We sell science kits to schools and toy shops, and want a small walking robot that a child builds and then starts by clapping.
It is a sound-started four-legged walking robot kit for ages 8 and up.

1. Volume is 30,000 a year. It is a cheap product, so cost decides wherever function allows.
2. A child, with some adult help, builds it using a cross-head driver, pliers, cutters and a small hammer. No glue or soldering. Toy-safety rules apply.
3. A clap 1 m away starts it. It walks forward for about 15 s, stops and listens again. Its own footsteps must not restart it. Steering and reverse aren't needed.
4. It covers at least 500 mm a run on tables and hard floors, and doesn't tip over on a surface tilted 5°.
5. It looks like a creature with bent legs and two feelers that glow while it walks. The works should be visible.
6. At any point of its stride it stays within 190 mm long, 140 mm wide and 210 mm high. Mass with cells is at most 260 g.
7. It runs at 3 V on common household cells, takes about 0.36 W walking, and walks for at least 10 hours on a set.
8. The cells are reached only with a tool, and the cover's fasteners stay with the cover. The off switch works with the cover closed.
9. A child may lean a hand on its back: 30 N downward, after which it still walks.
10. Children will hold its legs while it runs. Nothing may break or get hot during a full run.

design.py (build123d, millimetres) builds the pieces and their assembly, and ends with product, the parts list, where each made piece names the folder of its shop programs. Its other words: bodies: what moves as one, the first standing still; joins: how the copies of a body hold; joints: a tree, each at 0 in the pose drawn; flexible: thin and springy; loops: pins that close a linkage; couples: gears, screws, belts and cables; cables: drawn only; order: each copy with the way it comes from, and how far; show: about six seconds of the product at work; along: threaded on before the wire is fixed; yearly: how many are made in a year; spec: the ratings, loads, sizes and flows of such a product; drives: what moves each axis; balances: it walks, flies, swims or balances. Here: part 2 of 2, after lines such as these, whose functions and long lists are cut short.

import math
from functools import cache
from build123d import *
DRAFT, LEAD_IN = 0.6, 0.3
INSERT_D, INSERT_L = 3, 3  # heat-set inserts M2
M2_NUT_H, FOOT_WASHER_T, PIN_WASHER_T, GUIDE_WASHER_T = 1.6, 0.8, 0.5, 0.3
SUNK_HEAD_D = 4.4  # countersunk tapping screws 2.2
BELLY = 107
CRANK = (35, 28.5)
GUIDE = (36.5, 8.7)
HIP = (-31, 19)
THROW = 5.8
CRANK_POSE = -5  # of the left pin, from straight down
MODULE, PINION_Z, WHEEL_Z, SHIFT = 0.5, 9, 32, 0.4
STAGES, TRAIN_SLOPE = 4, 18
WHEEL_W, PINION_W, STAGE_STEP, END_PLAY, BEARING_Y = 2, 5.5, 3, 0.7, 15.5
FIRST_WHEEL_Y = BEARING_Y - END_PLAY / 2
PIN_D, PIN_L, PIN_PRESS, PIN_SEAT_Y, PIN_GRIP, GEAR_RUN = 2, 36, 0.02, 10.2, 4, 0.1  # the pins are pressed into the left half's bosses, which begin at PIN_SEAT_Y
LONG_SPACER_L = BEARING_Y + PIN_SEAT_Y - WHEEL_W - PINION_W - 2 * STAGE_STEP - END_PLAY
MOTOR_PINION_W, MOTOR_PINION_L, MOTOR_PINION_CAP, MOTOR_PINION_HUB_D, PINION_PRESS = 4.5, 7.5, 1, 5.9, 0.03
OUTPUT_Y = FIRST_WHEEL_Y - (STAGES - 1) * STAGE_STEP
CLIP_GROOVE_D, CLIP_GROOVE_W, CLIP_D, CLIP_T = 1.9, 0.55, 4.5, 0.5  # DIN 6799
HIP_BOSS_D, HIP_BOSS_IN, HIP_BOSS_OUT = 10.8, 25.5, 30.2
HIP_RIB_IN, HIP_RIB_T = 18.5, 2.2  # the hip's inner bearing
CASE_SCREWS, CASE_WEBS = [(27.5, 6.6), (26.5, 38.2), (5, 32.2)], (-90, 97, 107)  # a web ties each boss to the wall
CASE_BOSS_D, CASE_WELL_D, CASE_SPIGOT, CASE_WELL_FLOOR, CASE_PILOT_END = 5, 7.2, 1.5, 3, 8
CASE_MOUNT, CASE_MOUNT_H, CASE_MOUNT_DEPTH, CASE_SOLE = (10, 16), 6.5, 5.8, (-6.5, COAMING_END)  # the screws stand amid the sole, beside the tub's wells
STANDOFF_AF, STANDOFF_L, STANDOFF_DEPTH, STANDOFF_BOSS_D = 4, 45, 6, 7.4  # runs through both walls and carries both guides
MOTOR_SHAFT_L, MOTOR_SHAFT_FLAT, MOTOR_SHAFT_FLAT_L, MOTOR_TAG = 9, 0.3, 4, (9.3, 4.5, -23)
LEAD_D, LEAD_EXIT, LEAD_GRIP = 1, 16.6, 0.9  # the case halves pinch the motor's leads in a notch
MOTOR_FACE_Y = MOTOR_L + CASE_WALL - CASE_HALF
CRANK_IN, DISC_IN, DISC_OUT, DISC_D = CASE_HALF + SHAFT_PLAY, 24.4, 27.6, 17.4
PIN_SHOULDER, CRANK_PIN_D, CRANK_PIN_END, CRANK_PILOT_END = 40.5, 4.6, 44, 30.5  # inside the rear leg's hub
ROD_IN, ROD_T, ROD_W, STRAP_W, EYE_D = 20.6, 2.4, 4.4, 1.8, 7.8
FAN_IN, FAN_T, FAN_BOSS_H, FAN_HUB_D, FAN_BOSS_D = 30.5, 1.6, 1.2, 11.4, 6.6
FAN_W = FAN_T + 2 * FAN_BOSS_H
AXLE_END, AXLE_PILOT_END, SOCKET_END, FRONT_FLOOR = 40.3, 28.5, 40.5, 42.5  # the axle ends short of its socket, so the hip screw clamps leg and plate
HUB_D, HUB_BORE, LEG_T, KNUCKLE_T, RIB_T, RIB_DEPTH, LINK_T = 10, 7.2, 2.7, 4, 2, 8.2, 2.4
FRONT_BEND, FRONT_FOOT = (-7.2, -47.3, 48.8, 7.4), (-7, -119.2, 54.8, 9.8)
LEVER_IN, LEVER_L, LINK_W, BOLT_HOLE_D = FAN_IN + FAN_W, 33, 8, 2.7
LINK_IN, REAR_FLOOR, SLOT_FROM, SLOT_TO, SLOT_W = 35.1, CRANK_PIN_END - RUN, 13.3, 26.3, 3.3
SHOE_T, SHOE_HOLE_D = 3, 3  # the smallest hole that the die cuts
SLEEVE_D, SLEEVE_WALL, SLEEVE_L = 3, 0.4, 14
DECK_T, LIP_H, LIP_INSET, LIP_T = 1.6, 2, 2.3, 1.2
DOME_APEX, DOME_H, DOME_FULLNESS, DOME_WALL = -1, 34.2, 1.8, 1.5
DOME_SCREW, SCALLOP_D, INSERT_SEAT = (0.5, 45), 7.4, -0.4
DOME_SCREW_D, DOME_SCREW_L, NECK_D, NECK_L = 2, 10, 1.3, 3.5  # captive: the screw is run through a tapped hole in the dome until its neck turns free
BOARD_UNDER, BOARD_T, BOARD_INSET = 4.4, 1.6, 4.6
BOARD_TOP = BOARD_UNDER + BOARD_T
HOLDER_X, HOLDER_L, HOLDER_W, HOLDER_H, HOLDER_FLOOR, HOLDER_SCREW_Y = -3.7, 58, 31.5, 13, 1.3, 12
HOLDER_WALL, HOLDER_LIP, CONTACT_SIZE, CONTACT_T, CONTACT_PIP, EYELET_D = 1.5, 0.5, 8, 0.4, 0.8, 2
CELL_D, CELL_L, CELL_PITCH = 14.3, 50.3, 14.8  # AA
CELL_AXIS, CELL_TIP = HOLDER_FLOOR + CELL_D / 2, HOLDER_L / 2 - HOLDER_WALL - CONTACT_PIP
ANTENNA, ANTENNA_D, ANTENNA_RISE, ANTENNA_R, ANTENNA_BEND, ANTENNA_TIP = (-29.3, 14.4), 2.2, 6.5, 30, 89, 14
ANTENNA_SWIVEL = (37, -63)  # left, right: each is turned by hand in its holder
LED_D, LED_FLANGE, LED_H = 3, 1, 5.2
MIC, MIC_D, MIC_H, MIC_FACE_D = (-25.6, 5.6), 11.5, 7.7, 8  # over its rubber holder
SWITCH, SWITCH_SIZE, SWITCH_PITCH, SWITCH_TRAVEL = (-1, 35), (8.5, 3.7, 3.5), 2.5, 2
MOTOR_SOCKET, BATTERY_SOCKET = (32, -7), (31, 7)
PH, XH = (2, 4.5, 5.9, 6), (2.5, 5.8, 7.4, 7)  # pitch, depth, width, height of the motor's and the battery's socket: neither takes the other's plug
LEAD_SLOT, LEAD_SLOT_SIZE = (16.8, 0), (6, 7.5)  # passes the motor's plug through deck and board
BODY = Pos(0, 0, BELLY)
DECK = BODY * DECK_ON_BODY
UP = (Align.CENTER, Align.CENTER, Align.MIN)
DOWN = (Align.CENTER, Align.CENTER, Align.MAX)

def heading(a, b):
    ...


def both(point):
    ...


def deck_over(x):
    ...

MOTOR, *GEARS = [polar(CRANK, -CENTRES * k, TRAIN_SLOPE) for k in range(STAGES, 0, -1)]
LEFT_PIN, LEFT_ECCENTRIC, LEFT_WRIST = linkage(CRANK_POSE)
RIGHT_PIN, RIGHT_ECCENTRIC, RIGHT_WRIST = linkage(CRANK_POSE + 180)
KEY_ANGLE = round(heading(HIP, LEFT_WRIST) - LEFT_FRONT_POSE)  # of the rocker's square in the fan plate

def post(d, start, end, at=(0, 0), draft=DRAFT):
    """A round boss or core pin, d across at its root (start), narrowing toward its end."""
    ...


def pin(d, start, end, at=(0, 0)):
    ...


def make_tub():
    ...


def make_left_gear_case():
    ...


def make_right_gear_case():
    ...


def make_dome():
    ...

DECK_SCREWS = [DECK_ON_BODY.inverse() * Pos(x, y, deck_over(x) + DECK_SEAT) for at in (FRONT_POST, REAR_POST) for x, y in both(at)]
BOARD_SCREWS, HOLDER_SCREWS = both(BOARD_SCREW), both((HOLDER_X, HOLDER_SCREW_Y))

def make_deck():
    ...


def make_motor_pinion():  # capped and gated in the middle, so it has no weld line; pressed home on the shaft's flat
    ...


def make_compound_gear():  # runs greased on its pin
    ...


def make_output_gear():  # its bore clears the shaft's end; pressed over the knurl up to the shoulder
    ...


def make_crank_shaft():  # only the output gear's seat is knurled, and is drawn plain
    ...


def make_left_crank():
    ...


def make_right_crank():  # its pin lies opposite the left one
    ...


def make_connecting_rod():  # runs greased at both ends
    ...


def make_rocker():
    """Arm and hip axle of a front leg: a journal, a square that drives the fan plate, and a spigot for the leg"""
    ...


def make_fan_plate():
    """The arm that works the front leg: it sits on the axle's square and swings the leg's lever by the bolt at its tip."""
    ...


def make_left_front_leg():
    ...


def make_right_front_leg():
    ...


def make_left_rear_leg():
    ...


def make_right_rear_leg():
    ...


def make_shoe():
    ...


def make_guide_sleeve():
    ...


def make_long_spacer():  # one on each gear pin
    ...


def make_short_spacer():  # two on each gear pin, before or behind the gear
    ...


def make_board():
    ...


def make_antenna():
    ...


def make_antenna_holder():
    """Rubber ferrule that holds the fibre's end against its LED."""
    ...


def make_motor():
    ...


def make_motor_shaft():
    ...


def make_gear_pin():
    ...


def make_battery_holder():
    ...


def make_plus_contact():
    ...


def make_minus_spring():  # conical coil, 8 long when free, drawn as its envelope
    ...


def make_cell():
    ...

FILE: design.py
def make_led():
    with BuildPart() as led:
        add(pin(LED_D, 0, LED_H))
        fillet(led.edges().group_by(Axis.Z)[-1], LED_D / 2 - 0.1)
        add(pin(3.8, 0, LED_FLANGE))
        with GridLocations(2.54, 0, 2, 1):
            Box(0.5, 0.5, 4, align=DOWN)
    return led.part


def make_microphone():
    with BuildPart() as capsule:
        add(pin(MIC_D, 0, MIC_H))
        fillet(capsule.edges().group_by(Axis.Z)[-1], 0.8)
        add(pin(MIC_FACE_D, MIC_H - 1, MIC_H), mode=Mode.SUBTRACT)
        with GridLocations(2.54, 0, 2, 1):
            Cylinder(0.25, 3, align=DOWN)
    return capsule.part


def make_switch():
    with BuildPart() as switch:
        Box(*SWITCH_SIZE, align=UP)
        with Locations((0, 0, SWITCH_SIZE[2])):
            Box(SWITCH_TRAVEL + 2.2, 1.7, 2, mode=Mode.SUBTRACT)
        with GridLocations(SWITCH_PITCH, 0, 3, 1):
            Box(0.6, 0.4, 3.2, align=DOWN)
    return switch.part


def make_switch_lever():
    with BuildPart() as lever:
        with Locations((-SWITCH_TRAVEL / 2, 0, SWITCH_SIZE[2] - 0.95)):
            Box(2, 1.5, 4.95, align=UP)
    return lever.part


def header(pitch, depth, width, height):
    with BuildPart() as socket:
        Box(depth, width, height, align=UP)
        with Locations((0, 0, 1.5)):
            Box(depth - 1, width - 1, height, align=UP, mode=Mode.SUBTRACT)
            Box(depth, 2, height, align=(Align.MIN, Align.CENTER, Align.MIN), mode=Mode.SUBTRACT)
        with GridLocations(0, pitch, 1, 2):
            Box(pitch / 4, pitch / 4, 3, align=DOWN)
    return socket.part


def housing(depth, width, height):
    with BuildPart() as plug:
        with Locations((0, 0, 1.5)):
            Box(depth - 1, width - 0.96, height - 0.5, align=UP)  # a light push fit
            Box(depth / 2, 1.9, height - 0.5, align=(Align.MIN, Align.CENTER, Align.MIN))  # key
        with Locations((0, 0, height + 1)):
            Box(depth, width - 0.1, 1, align=UP)
    return plug.part


def make_socket():  # PH series, 2 poles
    return header(*PH)


def make_plug():
    return housing(*PH[1:])


def make_battery_socket():  # XH series, 2 poles
    return header(*XH)


def make_battery_plug():
    return housing(*XH[1:])


def pan_screw(d, length, head_d, head_h, point=0.0):
    with BuildPart() as screw:
        add(pin(head_d, 0, head_h))
        fillet(screw.edges().group_by(Axis.Z)[-1], head_h / 2)
        add(pin(d, -length, 0))
        chamfer(screw.edges().group_by(Axis.Z)[0], point or d / 8)
        with BuildSketch(Plane.XY.offset(head_h)):  # cross recess
            Rectangle(head_d * 0.55, d / 4)
            Rectangle(d / 4, head_d * 0.55)
        extrude(amount=-head_h * 0.6, mode=Mode.SUBTRACT)
    return screw.part


def nut(d, across, height):
    with BuildPart() as hexagon:
        with BuildSketch():
            RegularPolygon(across / 2, 6, major_radius=False)
            Circle(d / 2, mode=Mode.SUBTRACT)
        extrude(amount=height)
    return hexagon.part


def washer(bore, d, thickness):
    with BuildPart() as ring:
        add(pin(d, 0, thickness))
        add(pin(bore, 0, thickness), mode=Mode.SUBTRACT)
    return ring.part


def make_dome_screw():  # captive, with a neck under its head; its end stands out under the rim
    with BuildPart() as screw:
        add(pan_screw(DOME_SCREW_D, DOME_SCREW_L, 4, 1.6))
        add(pin(DOME_SCREW_D, -NECK_L, 0), mode=Mode.SUBTRACT)
        add(pin(NECK_D, -NECK_L, 0))
    return screw.part


def make_dome_insert():
    return washer(DOME_SCREW_D, INSERT_D, -INSERT_L)


def make_long_bolt():
    return pan_screw(2, 20, 4, 1.6)


def make_guide_standoff():
    with BuildPart() as standoff:
        add(pin(1.18 * STANDOFF_AF, 0, STANDOFF_L))
        chamfer(standoff.edges().filter_by(GeomType.CIRCLE), LEAD_IN)
        with BuildSketch():
            RegularPolygon(STANDOFF_AF / 2, 6, major_radius=False)
        extrude(amount=STANDOFF_L, mode=Mode.INTERSECT)
        for start in (0, STANDOFF_L - STANDOFF_DEPTH):
            add(pin(2, start, start + STANDOFF_DEPTH), mode=Mode.SUBTRACT)
    return standoff.part


def make_crank_clip():  # open toward the crank pin
    with BuildPart() as clip:
        with BuildSketch():
            Circle(CLIP_D / 2)
            Circle(CLIP_GROOVE_D / 2, mode=Mode.SUBTRACT)
            Rectangle(0.85 * CLIP_GROOVE_D, CLIP_D, align=(Align.CENTER, Align.MAX), mode=Mode.SUBTRACT)
        extrude(amount=CLIP_T)
    return clip.part


def make_leg_bolt():
    return pan_screw(2.5, 10, 5, 2.1)


def make_foot_bolt():  # its end stands out of the nut
    return pan_screw(2.5, 12, 5, 2.1)


def make_short_screw():
    return pan_screw(2.2, 6.5, 4.2, 1.8, 0.8)


def make_long_screw():
    return pan_screw(2.2, 9.5, 4.2, 1.8, 0.8)


def make_hip_screw():  # reaches past the steps of the crank pin and the hip axle
    return pan_screw(2.2, 13, 4.2, 1.8, 0.8)


def make_sunk_screw():
    with BuildPart() as screw:
        add(pin(2.2, -6.5, 0))
        chamfer(screw.edges().group_by(Axis.Z)[0], 0.8)
        add(post(SUNK_HEAD_D - 0.1, 0, -1.1, draft=45))
        with BuildSketch():  # cross recess
            Rectangle(2, 0.5)
            Rectangle(0.5, 2)
        extrude(amount=-1, mode=Mode.SUBTRACT)
    return screw.part


def make_small_nut():
    return nut(2, 4, M2_NUT_H)


def make_leg_nut():  # with a nylon insert
    with BuildPart() as lock_nut:
        add(nut(2.5, 5, 2))
        add(post(4.7, 2, 2.75, draft=25))
        add(pin(2.5, 0, 2.75), mode=Mode.SUBTRACT)
    return lock_nut.part


def make_guide_washer():
    return washer(2.2, 5, GUIDE_WASHER_T)


def make_foot_washer():
    return washer(3.2, 10, FOOT_WASHER_T)


def make_pin_washer():
    return washer(2.7, 6, PIN_WASHER_T)


# ---------------------------------------------------------------- assembly


def side_view(at=(0, 0), angle=0.0):
    """Places a piece drawn in side view: its z points to the left."""
    return BODY * Rot(90, 0, 0) * Pos(*at) * Rot(0, 0, angle)


def out(frame, side, distance, at=(0, 0), inward=False):
    """On that side (1 left, -1 right), so far from the centre plane, with z pointing outward or inward."""
    return frame * Pos(*at, side * distance) * Rot(180 if (side < 0) != inward else 0, 0, 0)


def flat(frame, side, inner, thickness, at=(0, 0)):
    """A flat piece that serves both sides without being turned over."""
    return frame * Pos(*at, inner if side > 0 else -inner - thickness)


def spot(at, y=0.0):
    return [at[0], y, BELLY + at[1]]


SIDES = (1, -1)
CRANKS = {1: side_view(CRANK, CRANK_POSE), -1: side_view(CRANK, CRANK_POSE + 180)}
REAR = {s: side_view(p, heading(p, GUIDE) + 90) for s, p in zip(SIDES, (LEFT_PIN, RIGHT_PIN))}
ROCKERS = {s: side_view(HIP, heading(HIP, w)) for s, w in zip(SIDES, (LEFT_WRIST, RIGHT_WRIST))}
FRONT = {s: ROCKERS[s] * Rot(0, 0, -KEY_ANGLE) for s in SIDES}
RODS = {s: side_view(e, heading(e, w)) for s, e, w in zip(SIDES, (LEFT_ECCENTRIC, RIGHT_ECCENTRIC), (LEFT_WRIST, RIGHT_WRIST))}
MOTOR_PLACE = out(side_view(MOTOR, TRAIN_SLOPE), -1, MOTOR_FACE_Y)
ON_BOARD = DECK * Pos(0, 0, BOARD_TOP)
HOLDER = ON_BOARD * Pos(HOLDER_X, 0, 0)
CELLS = [HOLDER * Pos(way * CELL_PITCH / 2, 0, CELL_AXIS) * Rot(-90 * way, 0, 0) for way in (-1, 1)]
SWITCH_PLACE = DECK * Pos(*SWITCH, BOARD_UNDER) * Rot(180, 0, 0)
FOOT_IN, FOOT_OUT = FRONT_FOOT[2] - LEG_T / 2, FRONT_FOOT[2] + LEG_T / 2
GUIDE_SLEEVE_IN = STANDOFF_L / 2 + GUIDE_WASHER_T + M2_NUT_H
GUIDE_HEAD = GUIDE_SLEEVE_IN + SLEEVE_L + GUIDE_WASHER_T
SHORT_SPACERS = [(at, -BEARING_Y + n * STAGE_STEP if n < k else PIN_SEAT_Y - LONG_SPACER_L - (2 - n) * STAGE_STEP) for k, at in enumerate(GEARS) for n in (0, 1)]

if __name__ == "__main__":
    gear, gear_pin, rod, rocker, fan_plate, shoe, sleeve = make_compound_gear(), make_gear_pin(), make_connecting_rod(), make_rocker(), make_fan_plate(), make_shoe(), make_guide_sleeve()
    antenna, ferrule, led, cell, plus, minus = make_antenna(), make_antenna_holder(), make_led(), make_cell(), make_plus_contact(), make_minus_spring()
    short_screw, long_screw, dome_screw, long_bolt, leg_bolt, foot_bolt = make_short_screw(), make_long_screw(), make_dome_screw(), make_long_bolt(), make_leg_bolt(), make_foot_bolt()
    small_nut, leg_nut, foot_washer, pin_washer, guide_washer = make_small_nut(), make_leg_nut(), make_foot_washer(), make_pin_washer(), make_guide_washer()
    sunk_screw, hip_screw, clip, insert, long_spacer, short_spacer = make_sunk_screw(), make_hip_screw(), make_crank_clip(), make_dome_insert(), make_long_spacer(), make_short_spacer()
    assembly = Compound(children=[
        BODY * make_tub(),  # Tub-1
        DECK * make_deck(),  # Deck-1
        DECK * Pos(0, 0, DECK_T) * make_dome(),  # Dome-1
        side_view() * make_left_gear_case(),  # Left gear case-1
        side_view() * make_right_gear_case(),  # Right gear case-1
        MOTOR_PLACE * make_motor(),  # Motor-1
        MOTOR_PLACE * make_motor_shaft(),  # Motor shaft-1
        MOTOR_PLACE * Pos(0, 0, MOTOR_SHAFT_L + MOTOR_PINION_CAP) * Rot(180, 0, 0) * make_motor_pinion(),  # Motor pinion-1
        *[side_view(at, TRAIN_SLOPE) * Pos(0, 0, k * STAGE_STEP - FIRST_WHEEL_Y) * gear for k, at in enumerate(GEARS)],  # Compound gear
        *[side_view(at) * Pos(0, 0, -PIN_L / 2) * gear_pin for at in GEARS],  # Gear pin
        *[side_view(at) * Pos(0, 0, PIN_SEAT_Y - LONG_SPACER_L) * long_spacer for at in GEARS],  # Long spacer
        *[side_view(at) * Pos(0, 0, start) * short_spacer for at, start in SHORT_SPACERS],  # Short spacer
        side_view(CRANK, TRAIN_SLOPE) * Pos(0, 0, -OUTPUT_Y) * make_output_gear(),  # Output gear-1
        CRANKS[1] * make_crank_shaft(),  # Crank shaft-1
        CRANKS[1] * make_left_crank(),  # Left crank-1
        CRANKS[-1] * make_right_crank(),  # Right crank-1
        *[flat(CRANKS[s], s, DISC_OUT, CLIP_T) * clip for s in SIDES],  # Crank clip
        *[flat(RODS[s], s, ROD_IN, ROD_T) * rod for s in SIDES],  # Connecting rod
        *[out(ROCKERS[s], s, 0) * rocker for s in SIDES],  # Rocker
        *[flat(FRONT[s], s, FAN_IN, FAN_W) * fan_plate for s in SIDES],  # Fan plate
        FRONT[1] * make_left_front_leg(),  # Left front leg-1
        FRONT[-1] * make_right_front_leg(),  # Right front leg-1
        REAR[1] * make_left_rear_leg(),  # Left rear leg-1
        REAR[-1] * make_right_rear_leg(),  # Right rear leg-1
        *[flat(FRONT[s], s, FOOT_OUT, SHOE_T, FRONT_FOOT[:2]) * shoe for s in SIDES],  # Shoe
        *[out(FRONT[s], s, FOOT_OUT + SHOE_T, FRONT_FOOT[:2]) * foot_bolt for s in SIDES],  # Foot bolt
        *[out(FRONT[s], s, FOOT_IN, FRONT_FOOT[:2], True) * foot_washer for s in SIDES],  # Foot washer
        *[out(FRONT[s], s, FOOT_IN - FOOT_WASHER_T, FRONT_FOOT[:2], True) * leg_nut for s in SIDES],  # Leg nut
        *[out(FRONT[s], s, LEVER_IN + LINK_T, (0, -LEVER_L)) * leg_bolt for s in SIDES],  # Leg bolt
        *[out(FRONT[s], s, FAN_IN, (0, -LEVER_L), True) * leg_nut for s in SIDES],  # Leg nut
        *[out(FRONT[s], s, FRONT_FLOOR) * hip_screw for s in SIDES],  # Hip screw
        side_view(GUIDE) * Pos(0, 0, -STANDOFF_L / 2) * make_guide_standoff(),  # Guide standoff-1
        *[out(side_view(GUIDE), s, GUIDE_SLEEVE_IN - M2_NUT_H) * small_nut for s in SIDES],  # Small nut
        *[DECK * Pos(*at, INSERT_SEAT) * insert for at in both(DOME_SCREW)],  # Dome insert
        *[out(side_view(GUIDE), s, GUIDE_SLEEVE_IN) * sleeve for s in SIDES],  # Guide sleeve
        *[out(side_view(GUIDE), s, y) * guide_washer for y in (STANDOFF_L / 2, GUIDE_HEAD - GUIDE_WASHER_T) for s in SIDES],  # Guide washer
        *[out(side_view(GUIDE), s, GUIDE_HEAD) * long_bolt for s in SIDES],  # Long bolt
        *[out(CRANKS[s], s, CRANK_PIN_END, (0, -THROW)) * pin_washer for s in SIDES],  # Pin washer
        *[out(CRANKS[s], s, CRANK_PIN_END + PIN_WASHER_T, (0, -THROW)) * hip_screw for s in SIDES],  # Hip screw
        *[BODY * Pos(*at, 0.05) * Rot(180, 0, 0) * sunk_screw for at in both(CASE_MOUNT)],  # Sunk screw
        *[ON_BOARD * Pos(*at) * short_screw for at in BOARD_SCREWS],  # Short screw
        *[out(side_view(at), -1, CASE_WELL_FLOOR) * long_screw for at in CASE_SCREWS],  # Long screw
        *[DECK * seat * long_screw for seat in DECK_SCREWS],  # Long screw
        *[ON_BOARD * Pos(*at, HOLDER_FLOOR) * long_screw for at in HOLDER_SCREWS],  # Long screw
        *[DECK * Pos(*at, DECK_T + DOME_WALL) * dome_screw for at in both(DOME_SCREW)],  # Dome screw
        DECK * Pos(0, 0, BOARD_UNDER) * make_board(),  # Board-1
        HOLDER * make_battery_holder(),  # Battery holder-1
        *[at * Pos(0, 0, HOLDER_L / 2 - HOLDER_WALL) * Rot(180, 0, 0) * plus for at in CELLS],  # Plus contact
        *[at * Pos(0, 0, HOLDER_WALL - HOLDER_L / 2) * minus for at in CELLS],  # Minus spring
        *[at * Pos(0, 0, CELL_TIP - CELL_L) * cell for at in CELLS],  # Cell
        *[ON_BOARD * Pos(*at) * led for at in both(ANTENNA)],  # LED
        *[ON_BOARD * Pos(*at, LED_FLANGE) * ferrule for at in both(ANTENNA)],  # Antenna holder
        *[ON_BOARD * Pos(*at, LED_H) * Rot(0, 0, turn) * antenna for at, turn in zip(both(ANTENNA), ANTENNA_SWIVEL)],  # Antenna
        ON_BOARD * Pos(*MIC) * make_microphone(),  # Microphone-1
        SWITCH_PLACE * make_switch(),  # Switch-1
        SWITCH_PLACE * make_switch_lever(),  # Switch lever-1
        ON_BOARD * Pos(*MOTOR_SOCKET) * make_socket(),  # Socket-1
        ON_BOARD * Pos(*MOTOR_SOCKET) * make_plug(),  # Plug-1
        ON_BOARD * Pos(*BATTERY_SOCKET) * make_battery_socket(),  # Battery socket-1
        ON_BOARD * Pos(*BATTERY_SOCKET) * make_battery_plug(),  # Battery plug-1
    ])

# ---------------------------------------------------------------- product

PURPLE = "#5c24a8 translucent plastic"
ACROSS, LEFT, RIGHT, ABOVE, BELOW = [0, 1, 0], [0, -1, 0], [0, 1, 0], [0, 0, 1], [0, 0, -1]
NORMAL = list(Plane(DECK).z_dir)
UNDER_DECK = [-v for v in NORMAL]


def made(name, material, finish):
    return {name: {"folder": name.lower().replace(" ", "_"), "material": material, "finish": finish}}


def point(frame, *at):
    return list((frame * Pos(*at)).position)


def put(copies, way, travel):
    return {"put": copies.split(", "), "from": way, "travel": travel}


def lead(finish, *points):
    """A hook-up wire through points of the standing body."""
    ways = [list((Vector(points[min(k + 1, len(points) - 1)]) - Vector(points[max(k - 1, 0)])).normalized()) for k in range(len(points))]
    return {"d": LEAD_D, "finish": finish, "through": [["body", list(p), way] for p, way in zip(points, ways)]}


def plug_entry(socket, series, pole):
    x, y, top = socket[0], socket[1] + pole * series[0] / 2, series[3] + 2
    return [point(ON_BOARD, x - 3.5, y, top + 4), point(ON_BOARD, x, y, top + 1.5), point(ON_BOARD, x, y, top)]


def motor_lead(finish, pole):
    """From its tag up the left half, where nothing turns, to the notch that pinches it; then straight up through deck and board."""
    tag, lane = point(MOTOR_PLACE, MOTOR_TAG[0], -pole * MOTOR_TAG[1], MOTOR_TAG[2]), -pole * (LEAD_D + 0.1) / 2
    x, y, top = LEAD_EXIT + lane, -LEAD_GRIP / 2, deck_over(LEAD_EXIT)
    inside = [(7.5, 25)] if pole > 0 else [(9.8, 16.5), (11, 22)]
    return lead(finish, tag, *[spot(at, tag[1] + 1) for at in inside], spot((x - 4, 29), -11), spot((x - 1, 33), -4), spot((x, top - 5), y), spot((x, top - 3), y), spot((x, top), y),
                point(ON_BOARD, LEAD_SLOT[0] + lane, y, 0), point(ON_BOARD, LEAD_SLOT[0] + 1 + lane, y - 1, 8), point(ON_BOARD, LEAD_SLOT[0] + 5, -4 - pole, 13), *plug_entry(MOTOR_SOCKET, PH, -pole))


def battery_lead(finish, pole):
    x, end, height = pole * CELL_PITCH / 2, HOLDER_L / 2 + CONTACT_T, 6 + 1.5 * pole
    return lead(finish, point(HOLDER, x, end, CELL_AXIS), point(HOLDER, x + 4, end + 1.8, height), point(HOLDER, 16, end + 1.6, height), point(HOLDER, 22, end - 3.5, height + 1),
                point(ON_BOARD, 22.5 + pole, 16.5, 11.5), *plug_entry(BATTERY_SOCKET, XH, -pole))


def cell_link():
    """Puts the two cells in series."""
    end = -HOLDER_L / 2 - CONTACT_T
    return lead("tin", *[point(HOLDER, k * CELL_PITCH / 2, end - bow, CELL_AXIS) for k, bow in ((-1, 0), (-0.5, 0.8), (0.5, 0.8), (1, 0))])


MOTOR_NAME = "small brushed DC motor 130, 3 V, low-current winding, 6000 rpm at 0.1 A, shaft with a flat, with leads, anticlockwise from the shaft end with red to plus"
HOLDER_NAME = "battery holder 2 x AA, 58 x 31.5 x 13, leads, 3 V"
SWITCH_NAME = "slide switch SPDT, 8.5 x 3.7, 2 mm travel, lever 4, 0.5 A"
RATIO = WHEEL_Z / PINION_Z


def front_leg_parts(k, leg_name):
    return [leg_name, f"Rocker-{k}", f"Fan plate-{k}", f"Shoe-{k}", f"Foot bolt-{k}", f"Foot washer-{k}", f"Leg nut-{k}", f"Leg bolt-{k}", f"Leg nut-{k + 2}", f"Hip screw-{k}"]


def side_order(k, hand, way):
    """How the legs of one side go on."""
    back = [-v for v in way]
    return [
        {"group": f"{hand} front leg", "steps": [
            {"put": [f"{hand} front leg-1"]}, put(f"Shoe-{k}", way, 10), put(f"Foot bolt-{k}", way, 15), put(f"Foot washer-{k}", back, 10), put(f"Leg nut-{k}", back, 10),
            put(f"Fan plate-{k}", back, 10), put(f"Leg bolt-{k}", way, 12), put(f"Leg nut-{k + 2}", back, 8)]},
        put(f"@{hand} front leg", way, 30), put(f"Hip screw-{k}", way, 30),
        {"group": f"{hand} rear leg", "steps": [  # the nut is locked against the sleeve first, then the whole guide is screwed into the standoff
            {"put": [f"{hand} rear leg-1"]}, put(f"Guide sleeve-{k}", way, 25), put(f"Guide washer-{k + 2}", way, 6), put(f"Long bolt-{k}", way, 30), put(f"Small nut-{k}", back, 10), put(f"Guide washer-{k}", back, 10)]},
        put(f"@{hand} rear leg", way, 25), put(f"Pin washer-{k}", way, 20), put(f"Hip screw-{k + 2}", way, 25),
    ]


product = {
    "name": "Sound-started four-legged walking robot kit",
    "yearly": 30000,
    "balances": True,
    "pieces": {  # all ABS is the see-through grade (MABS), tinted purple
        **{k: v for name in ("Tub", "Deck", "Left gear case", "Right gear case", "Left crank", "Right crank", "Fan plate", "Left front leg", "Right front leg", "Left rear leg", "Right rear leg")
           for k, v in made(name, "ABS", PURPLE).items()},
        **made("Dome", "ABS", "#7a10e0 clear plastic"),
        **made("Motor pinion", "acetal (POM)", "white plastic"),
        **made("Compound gear", "acetal (POM)", "white plastic"),
        **made("Output gear", "acetal (POM)", "white plastic"),
        **made("Rocker", "acetal (POM)", "#5c24a8 plastic"),
        **made("Connecting rod", "PA6", PURPLE),
        **made("Crank shaft", "bolt steel 23MnB4", "nickel"),
        **{k: v for name in ("Guide sleeve", "Long spacer", "Short spacer") for k, v in made(name, "brass C260", "brass").items()},
        **made("Shoe", "rubber NR", "black rubber"),
        **made("Antenna holder", "rubber EPDM", "black rubber"),
        **made("Antenna", "acrylic", "#f2c4c4 plastic"),
        **made("Board", "FR4", "dark green plastic"),
        "Motor": {"bought": MOTOR_NAME, "material": "steel", "finish": "zinc steel", "grams": 16.6},
        "Motor shaft": {"bought": MOTOR_NAME, "material": "steel", "finish": "steel", "grams": 0.3},
        "Gear pin": {"bought": "ISO2338 2x36"},  # stands pressed in the left half
        "Battery holder": {"bought": HOLDER_NAME, "material": "PP", "finish": "black plastic", "grams": 5},
        "Plus contact": {"bought": HOLDER_NAME, "material": "steel, nickel plated", "finish": "nickel", "grams": 0.2},
        "Minus spring": {"bought": HOLDER_NAME, "material": "spring steel, nickel plated", "finish": "nickel", "grams": 0.4, "flexible": True},
        "Cell": {"bought": "CELL AA", "finish": "#2a2020 paint"},  # alkaline
        "LED": {"bought": "LED 3", "finish": "red plastic"},
        "Microphone": {"bought": "electret microphone 9.7 in a rubber holder 11.5 x 7.7, with pins, -40 dB, 0.5 mA", "material": "aluminium", "finish": "black", "grams": 1.1},
        "Switch": {"bought": SWITCH_NAME, "material": "zinc steel", "finish": "zinc steel", "grams": 0.3},
        "Switch lever": {"bought": SWITCH_NAME, "material": "pom", "finish": "black plastic", "grams": 0.04},
        "Socket": {"bought": "PH header, 2 poles, pitch 2, 2 A", "material": "PA6", "finish": "white plastic", "grams": 0.15},
        "Plug": {"bought": "PH plug with crimp contacts, 2 poles, pitch 2, 2 A", "material": "PA6", "finish": "white plastic", "grams": 0.12},
        "Battery socket": {"bought": "XH header, 2 poles, pitch 2.5, 3 A", "material": "PA6", "finish": "white plastic", "grams": 0.25},
        "Battery plug": {"bought": "XH plug with crimp contacts, 2 poles, pitch 2.5, 3 A", "material": "PA6", "finish": "white plastic", "grams": 0.2},
        "Dome screw": {"bought": "captive pan head screw M2 x 10, cross recess, neck 1.3 x 3.5", "material": "steel", "finish": "zinc steel", "grams": 0.3,
                       "threads": [{"male": True, "d": DOME_SCREW_D, "pitch": 0.4, "from": [0, 0, -NECK_L], "to": [0, 0, -DOME_SCREW_L]}]},
        "Dome insert": {"bought": "INSERT M2x3"},
        "Guide standoff": {"bought": "hexagon standoff M2 x 45, female-female, 4 across flats, brass", "material": "brass", "finish": "brass", "grams": 5,
                           "threads": [{"male": False, "d": 2, "pitch": 0.4, "from": [0, 0, end], "to": [0, 0, end + way * STANDOFF_DEPTH]} for end, way in ((0, 1), (STANDOFF_L, -1))]},
        "Crank clip": {"bought": "DIN6799 1.9", "finish": "blackened steel"},
        "Long bolt": {"bought": "ISO7045 M2x20"},
        "Leg bolt": {"bought": "ISO7045 M2.5x10"},
        "Foot bolt": {"bought": "ISO7045 M2.5x12"},
        "Short screw": {"bought": "TAPPING 2.2x6.5"},
        "Long screw": {"bought": "TAPPING 2.2x9.5"},
        "Hip screw": {"bought": "TAPPING 2.2x13"},
        "Sunk screw": {"bought": "countersunk tapping screw ISO 7050 ST2.2 x 6.5", "material": "steel", "finish": "zinc steel", "grams": 0.17,
                       "threads": [{"male": True, "d": 2.2, "pitch": -0.8, "from": [0, 0, -1.1], "to": [0, 0, -6.5]}]},
        "Small nut": {"bought": "ISO4032 M2"},
        "Leg nut": {"bought": "ISO10511 M2.5"},
        "Guide washer": {"bought": "ISO7089 M2"},
        "Pin washer": {"bought": "ISO7089 M2.5"},
        "Foot washer": {"bought": "penny washer M3, 10 x 0.8, zinc steel", "material": "steel", "finish": "zinc steel", "grams": 0.44},
    },
    "bodies": {
        "body": ["Tub-1"],
        "crank": ["Crank shaft-1", "Output gear-1", "Left crank-1", "Right crank-1", "Crank clip-1", "Crank clip-2", "Pin washer-1", "Pin washer-2", "Hip screw-3", "Hip screw-4"],
        **{f"gear {k}": [f"Compound gear-{k}"] for k in (1, 2, 3)},
        "rotor": ["Motor shaft-1", "Motor pinion-1"],
        "left rear leg": ["Left rear leg-1"],
        "right rear leg": ["Right rear leg-1"],
        "left rod": ["Connecting rod-1"],
        "right rod": ["Connecting rod-2"],
        "left front leg": front_leg_parts(1, "Left front leg-1"),
        "right front leg": front_leg_parts(2, "Right front leg-1"),
        "switch lever": ["Switch lever-1"],
    },
    "joins": [
        ["Motor pinion-1", "Motor shaft-1", "press"],
        *[[hub, "Crank shaft-1", "press"] for hub in ("Output gear-1", "Left crank-1", "Right crank-1")],
        *[[f"Crank clip-{k}", "Crank shaft-1", "snap"] for k in (1, 2)],
        *[[f"Gear pin-{k}", "Left gear case-1", "press"] for k in (1, 2, 3)],
        *[[f"Dome insert-{k}", "Deck-1", "press"] for k in (1, 2)],
        *[[part, "Board-1", "solder"] for part in ("LED-1", "LED-2", "Microphone-1", "Switch-1", "Socket-1", "Battery socket-1")],
        ["Cell-1", "Battery holder-1", "snap"], ["Cell-2", "Battery holder-1", "snap"],
        *[[f"{a}-{k}", f"{b}-{k}", "press"] for a, b in (("Antenna holder", "LED"), ("Antenna", "Antenna holder"), ("Fan plate", "Rocker")) for k in (1, 2)],
        ["Plug-1", "Socket-1", "press"], ["Battery plug-1", "Battery socket-1", "press"],
    ],
    "joints": [
        {"name": "crank", "type": "hinge", "on": "body", "moves": "crank", "at": spot(CRANK), "axis": ACROSS},
        *[{"name": f"gear {k}", "type": "hinge", "on": "body", "moves": f"gear {k}", "at": spot(at), "axis": ACROSS} for k, at in enumerate(GEARS, 1)],
        {"name": "rotor", "type": "hinge", "on": "body", "moves": "rotor", "at": spot(MOTOR, MOTOR_FACE_Y), "axis": ACROSS},
        *[joint for hand, s, crank_pin, eccentric in (("left", -1, LEFT_PIN, LEFT_ECCENTRIC), ("right", 1, RIGHT_PIN, RIGHT_ECCENTRIC)) for joint in (
            {"name": f"{hand} rear hip", "type": "hinge", "on": "crank", "moves": f"{hand} rear leg", "at": spot(crank_pin, s * (LINK_IN + REAR_FLOOR) / 2), "axis": ACROSS},
            {"name": f"{hand} eccentric", "type": "hinge", "on": "crank", "moves": f"{hand} rod", "at": spot(eccentric, s * (ROD_IN + ROD_T / 2)), "axis": ACROSS},
            {"name": f"{hand} front hip", "type": "hinge", "on": "body", "moves": f"{hand} front leg", "at": spot(HIP, s * (HIP_RIB_IN + HIP_BOSS_OUT) / 2), "axis": ACROSS})],
        {"name": "switch", "type": "slide", "on": "body", "moves": "switch lever", "at": point(SWITCH_PLACE, 0, 0, SWITCH_SIZE[2]), "axis": list(Plane(DECK).x_dir), "range": [0, SWITCH_TRAVEL]},
    ],
    "loops": [loop for hand, s, crank_pin, wrist in (("left", -1, LEFT_PIN, LEFT_WRIST), ("right", 1, RIGHT_PIN, RIGHT_WRIST)) for loop in (
        {"between": [f"{hand} rear leg", "body"], "type": "slot", "at": spot(GUIDE, s * (LINK_IN + LINK_T / 2)), "axis": ACROSS, "along": list(Vector(GUIDE[0] - crank_pin[0], 0, GUIDE[1] - crank_pin[1]).normalized())},
        {"between": [f"{hand} rod", f"{hand} front leg"], "at": spot(wrist, s * (ROD_IN + ROD_T / 2)), "axis": ACROSS})],
    "couples": [
        {"follows": "gear 3", "drive": "crank", "ratio": -RATIO, "between": ["Compound gear-3", "Output gear-1"]},
        {"follows": "gear 2", "drive": "gear 3", "ratio": -RATIO, "between": ["Compound gear-2", "Compound gear-3"]},
        {"follows": "gear 1", "drive": "gear 2", "ratio": -RATIO, "between": ["Compound gear-1", "Compound gear-2"]},
        {"follows": "rotor", "drive": "gear 1", "ratio": -RATIO, "between": ["Motor pinion-1", "Compound gear-1"]},
    ],
    # Behind the fuse the motor gives 0.27 mN m at 5700 rpm and 1.13 mN m stalled; 160 : 1 at 66% makes 36 rpm.
    "drives": [{"joint": "crank", "by": ["Motor-1", "Motor shaft-1"], "rated": 0.028, "peak": 0.118, "speed": 214}],
    # One rail: 3 V from two AA cells, 0.12 A walking, 0.35 A stalled.
    # Cells: holder leads, XH plug, resettable 0.2 A fuse F1 against shorts, Q3 against reversed cells, then the slide switch, which is the only stop.
    # Motor: low-side MOSFET Q2 with flyback diode, PH plug, motor leads. The timer ends a stall: 0.9 W for 15 s warms the motor by 2 K.
    # The microphone (amplifier Q1, 15 s timer U1, held reset for a second after switching on) and both LEDs (on Q2) stand on the board.
    "cables": [motor_lead("red pvc", 1), motor_lead("black pvc", -1), battery_lead("red pvc", 1), battery_lead("black pvc", -1), cell_link()],

    "order": [
        {"put": ["Tub-1"]},
        {"group": "gearbox", "steps": [
            {"put": ["Left gear case-1"]},
            put("Gear pin-1, Gear pin-2, Gear pin-3", RIGHT, 25), put("Long spacer-1, Long spacer-2, Long spacer-3", RIGHT, 36),
            {"group": "crank shaft", "steps": [{"put": ["Crank shaft-1"]}, put("Output gear-1", RIGHT, 34)]}, put("@crank shaft", RIGHT, 35),
            put("Short spacer-2, Short spacer-4", RIGHT, 20), put("Short spacer-1", RIGHT, 20),
            put("Compound gear-3", RIGHT, 20), put("Short spacer-6", RIGHT, 12), put("Compound gear-2", RIGHT, 15), put("Short spacer-3, Short spacer-5", RIGHT, 10),
            {"group": "motor", "steps": [{"put": ["Motor-1", "Motor shaft-1"]}, put("Motor pinion-1", RIGHT, 8)]}, put("@motor", RIGHT, 30),
            put("Compound gear-1", RIGHT, 12),
            put("Right gear case-1", RIGHT, 35), put("Long screw-1, Long screw-2, Long screw-3", RIGHT, 30), put("Guide standoff-1", LEFT, 50),
            put("Connecting rod-1", LEFT, 12), put("Left crank-1", LEFT, 12), put("Crank clip-1", list(Plane(CRANKS[1]).y_dir), 12),
            put("Connecting rod-2", RIGHT, 12), put("Right crank-1", RIGHT, 12), put("Crank clip-2", list(Plane(CRANKS[-1]).y_dir), 12)]},
        put("@gearbox", ABOVE, 50), put("Sunk screw-1, Sunk screw-2", BELOW, 10),
        {"put": ["Rocker-1"], "path": [[0, 23, 0], [0, 0, 40]]}, {"put": ["Rocker-2"], "path": [[0, -23, 0], [0, 0, 40]]},
        *side_order(1, "Left", LEFT), *side_order(2, "Right", RIGHT),
        {"group": "deck", "steps": [{"put": ["Deck-1"]}, put("Dome insert-1, Dome insert-2", UNDER_DECK, 6)]}, put("@deck", NORMAL, 20),
        put("Long screw-4, Long screw-5, Long screw-6, Long screw-7", ABOVE, 15),
        {"group": "board", "steps": [
            {"put": ["Board-1"]}, put("LED-1, LED-2, Microphone-1, Socket-1, Battery socket-1", NORMAL, 8), put("Switch-1, Switch lever-1", UNDER_DECK, 8),
            put("Antenna holder-1, Antenna holder-2", NORMAL, 10)]},
        put("@board", NORMAL, 20), put("Short screw-1, Short screw-2", NORMAL, 12),
        put("Battery holder-1, Plus contact-1, Plus contact-2, Minus spring-1, Minus spring-2", NORMAL, 15), put("Long screw-8, Long screw-9", NORMAL, 25),
        put("Plug-1, Battery plug-1", NORMAL, 10), put("Cell-1, Cell-2", NORMAL, 20),
        put("Dome-1", NORMAL, 40), put("Dome screw-1, Dome screw-2", NORMAL, 30), put("Antenna-1, Antenna-2", NORMAL, 15),
    ],
    "show": [{"light": True, "seconds": 1}, {"move": {"crank": 1080}, "seconds": 5.1, "steady": True}],
    "spec": {"size": [152, 127, 178], "grams": 180, "volts": 3, "watts": 0.36,
             "loads": [{"on": "Dome-1", "newtons": 30, "way": [0, 0, -1]}, {"joint": "crank", "newton_metres": 0.13}]},  # a child leaning a hand on its back; the motor stalled on fresh cells
}
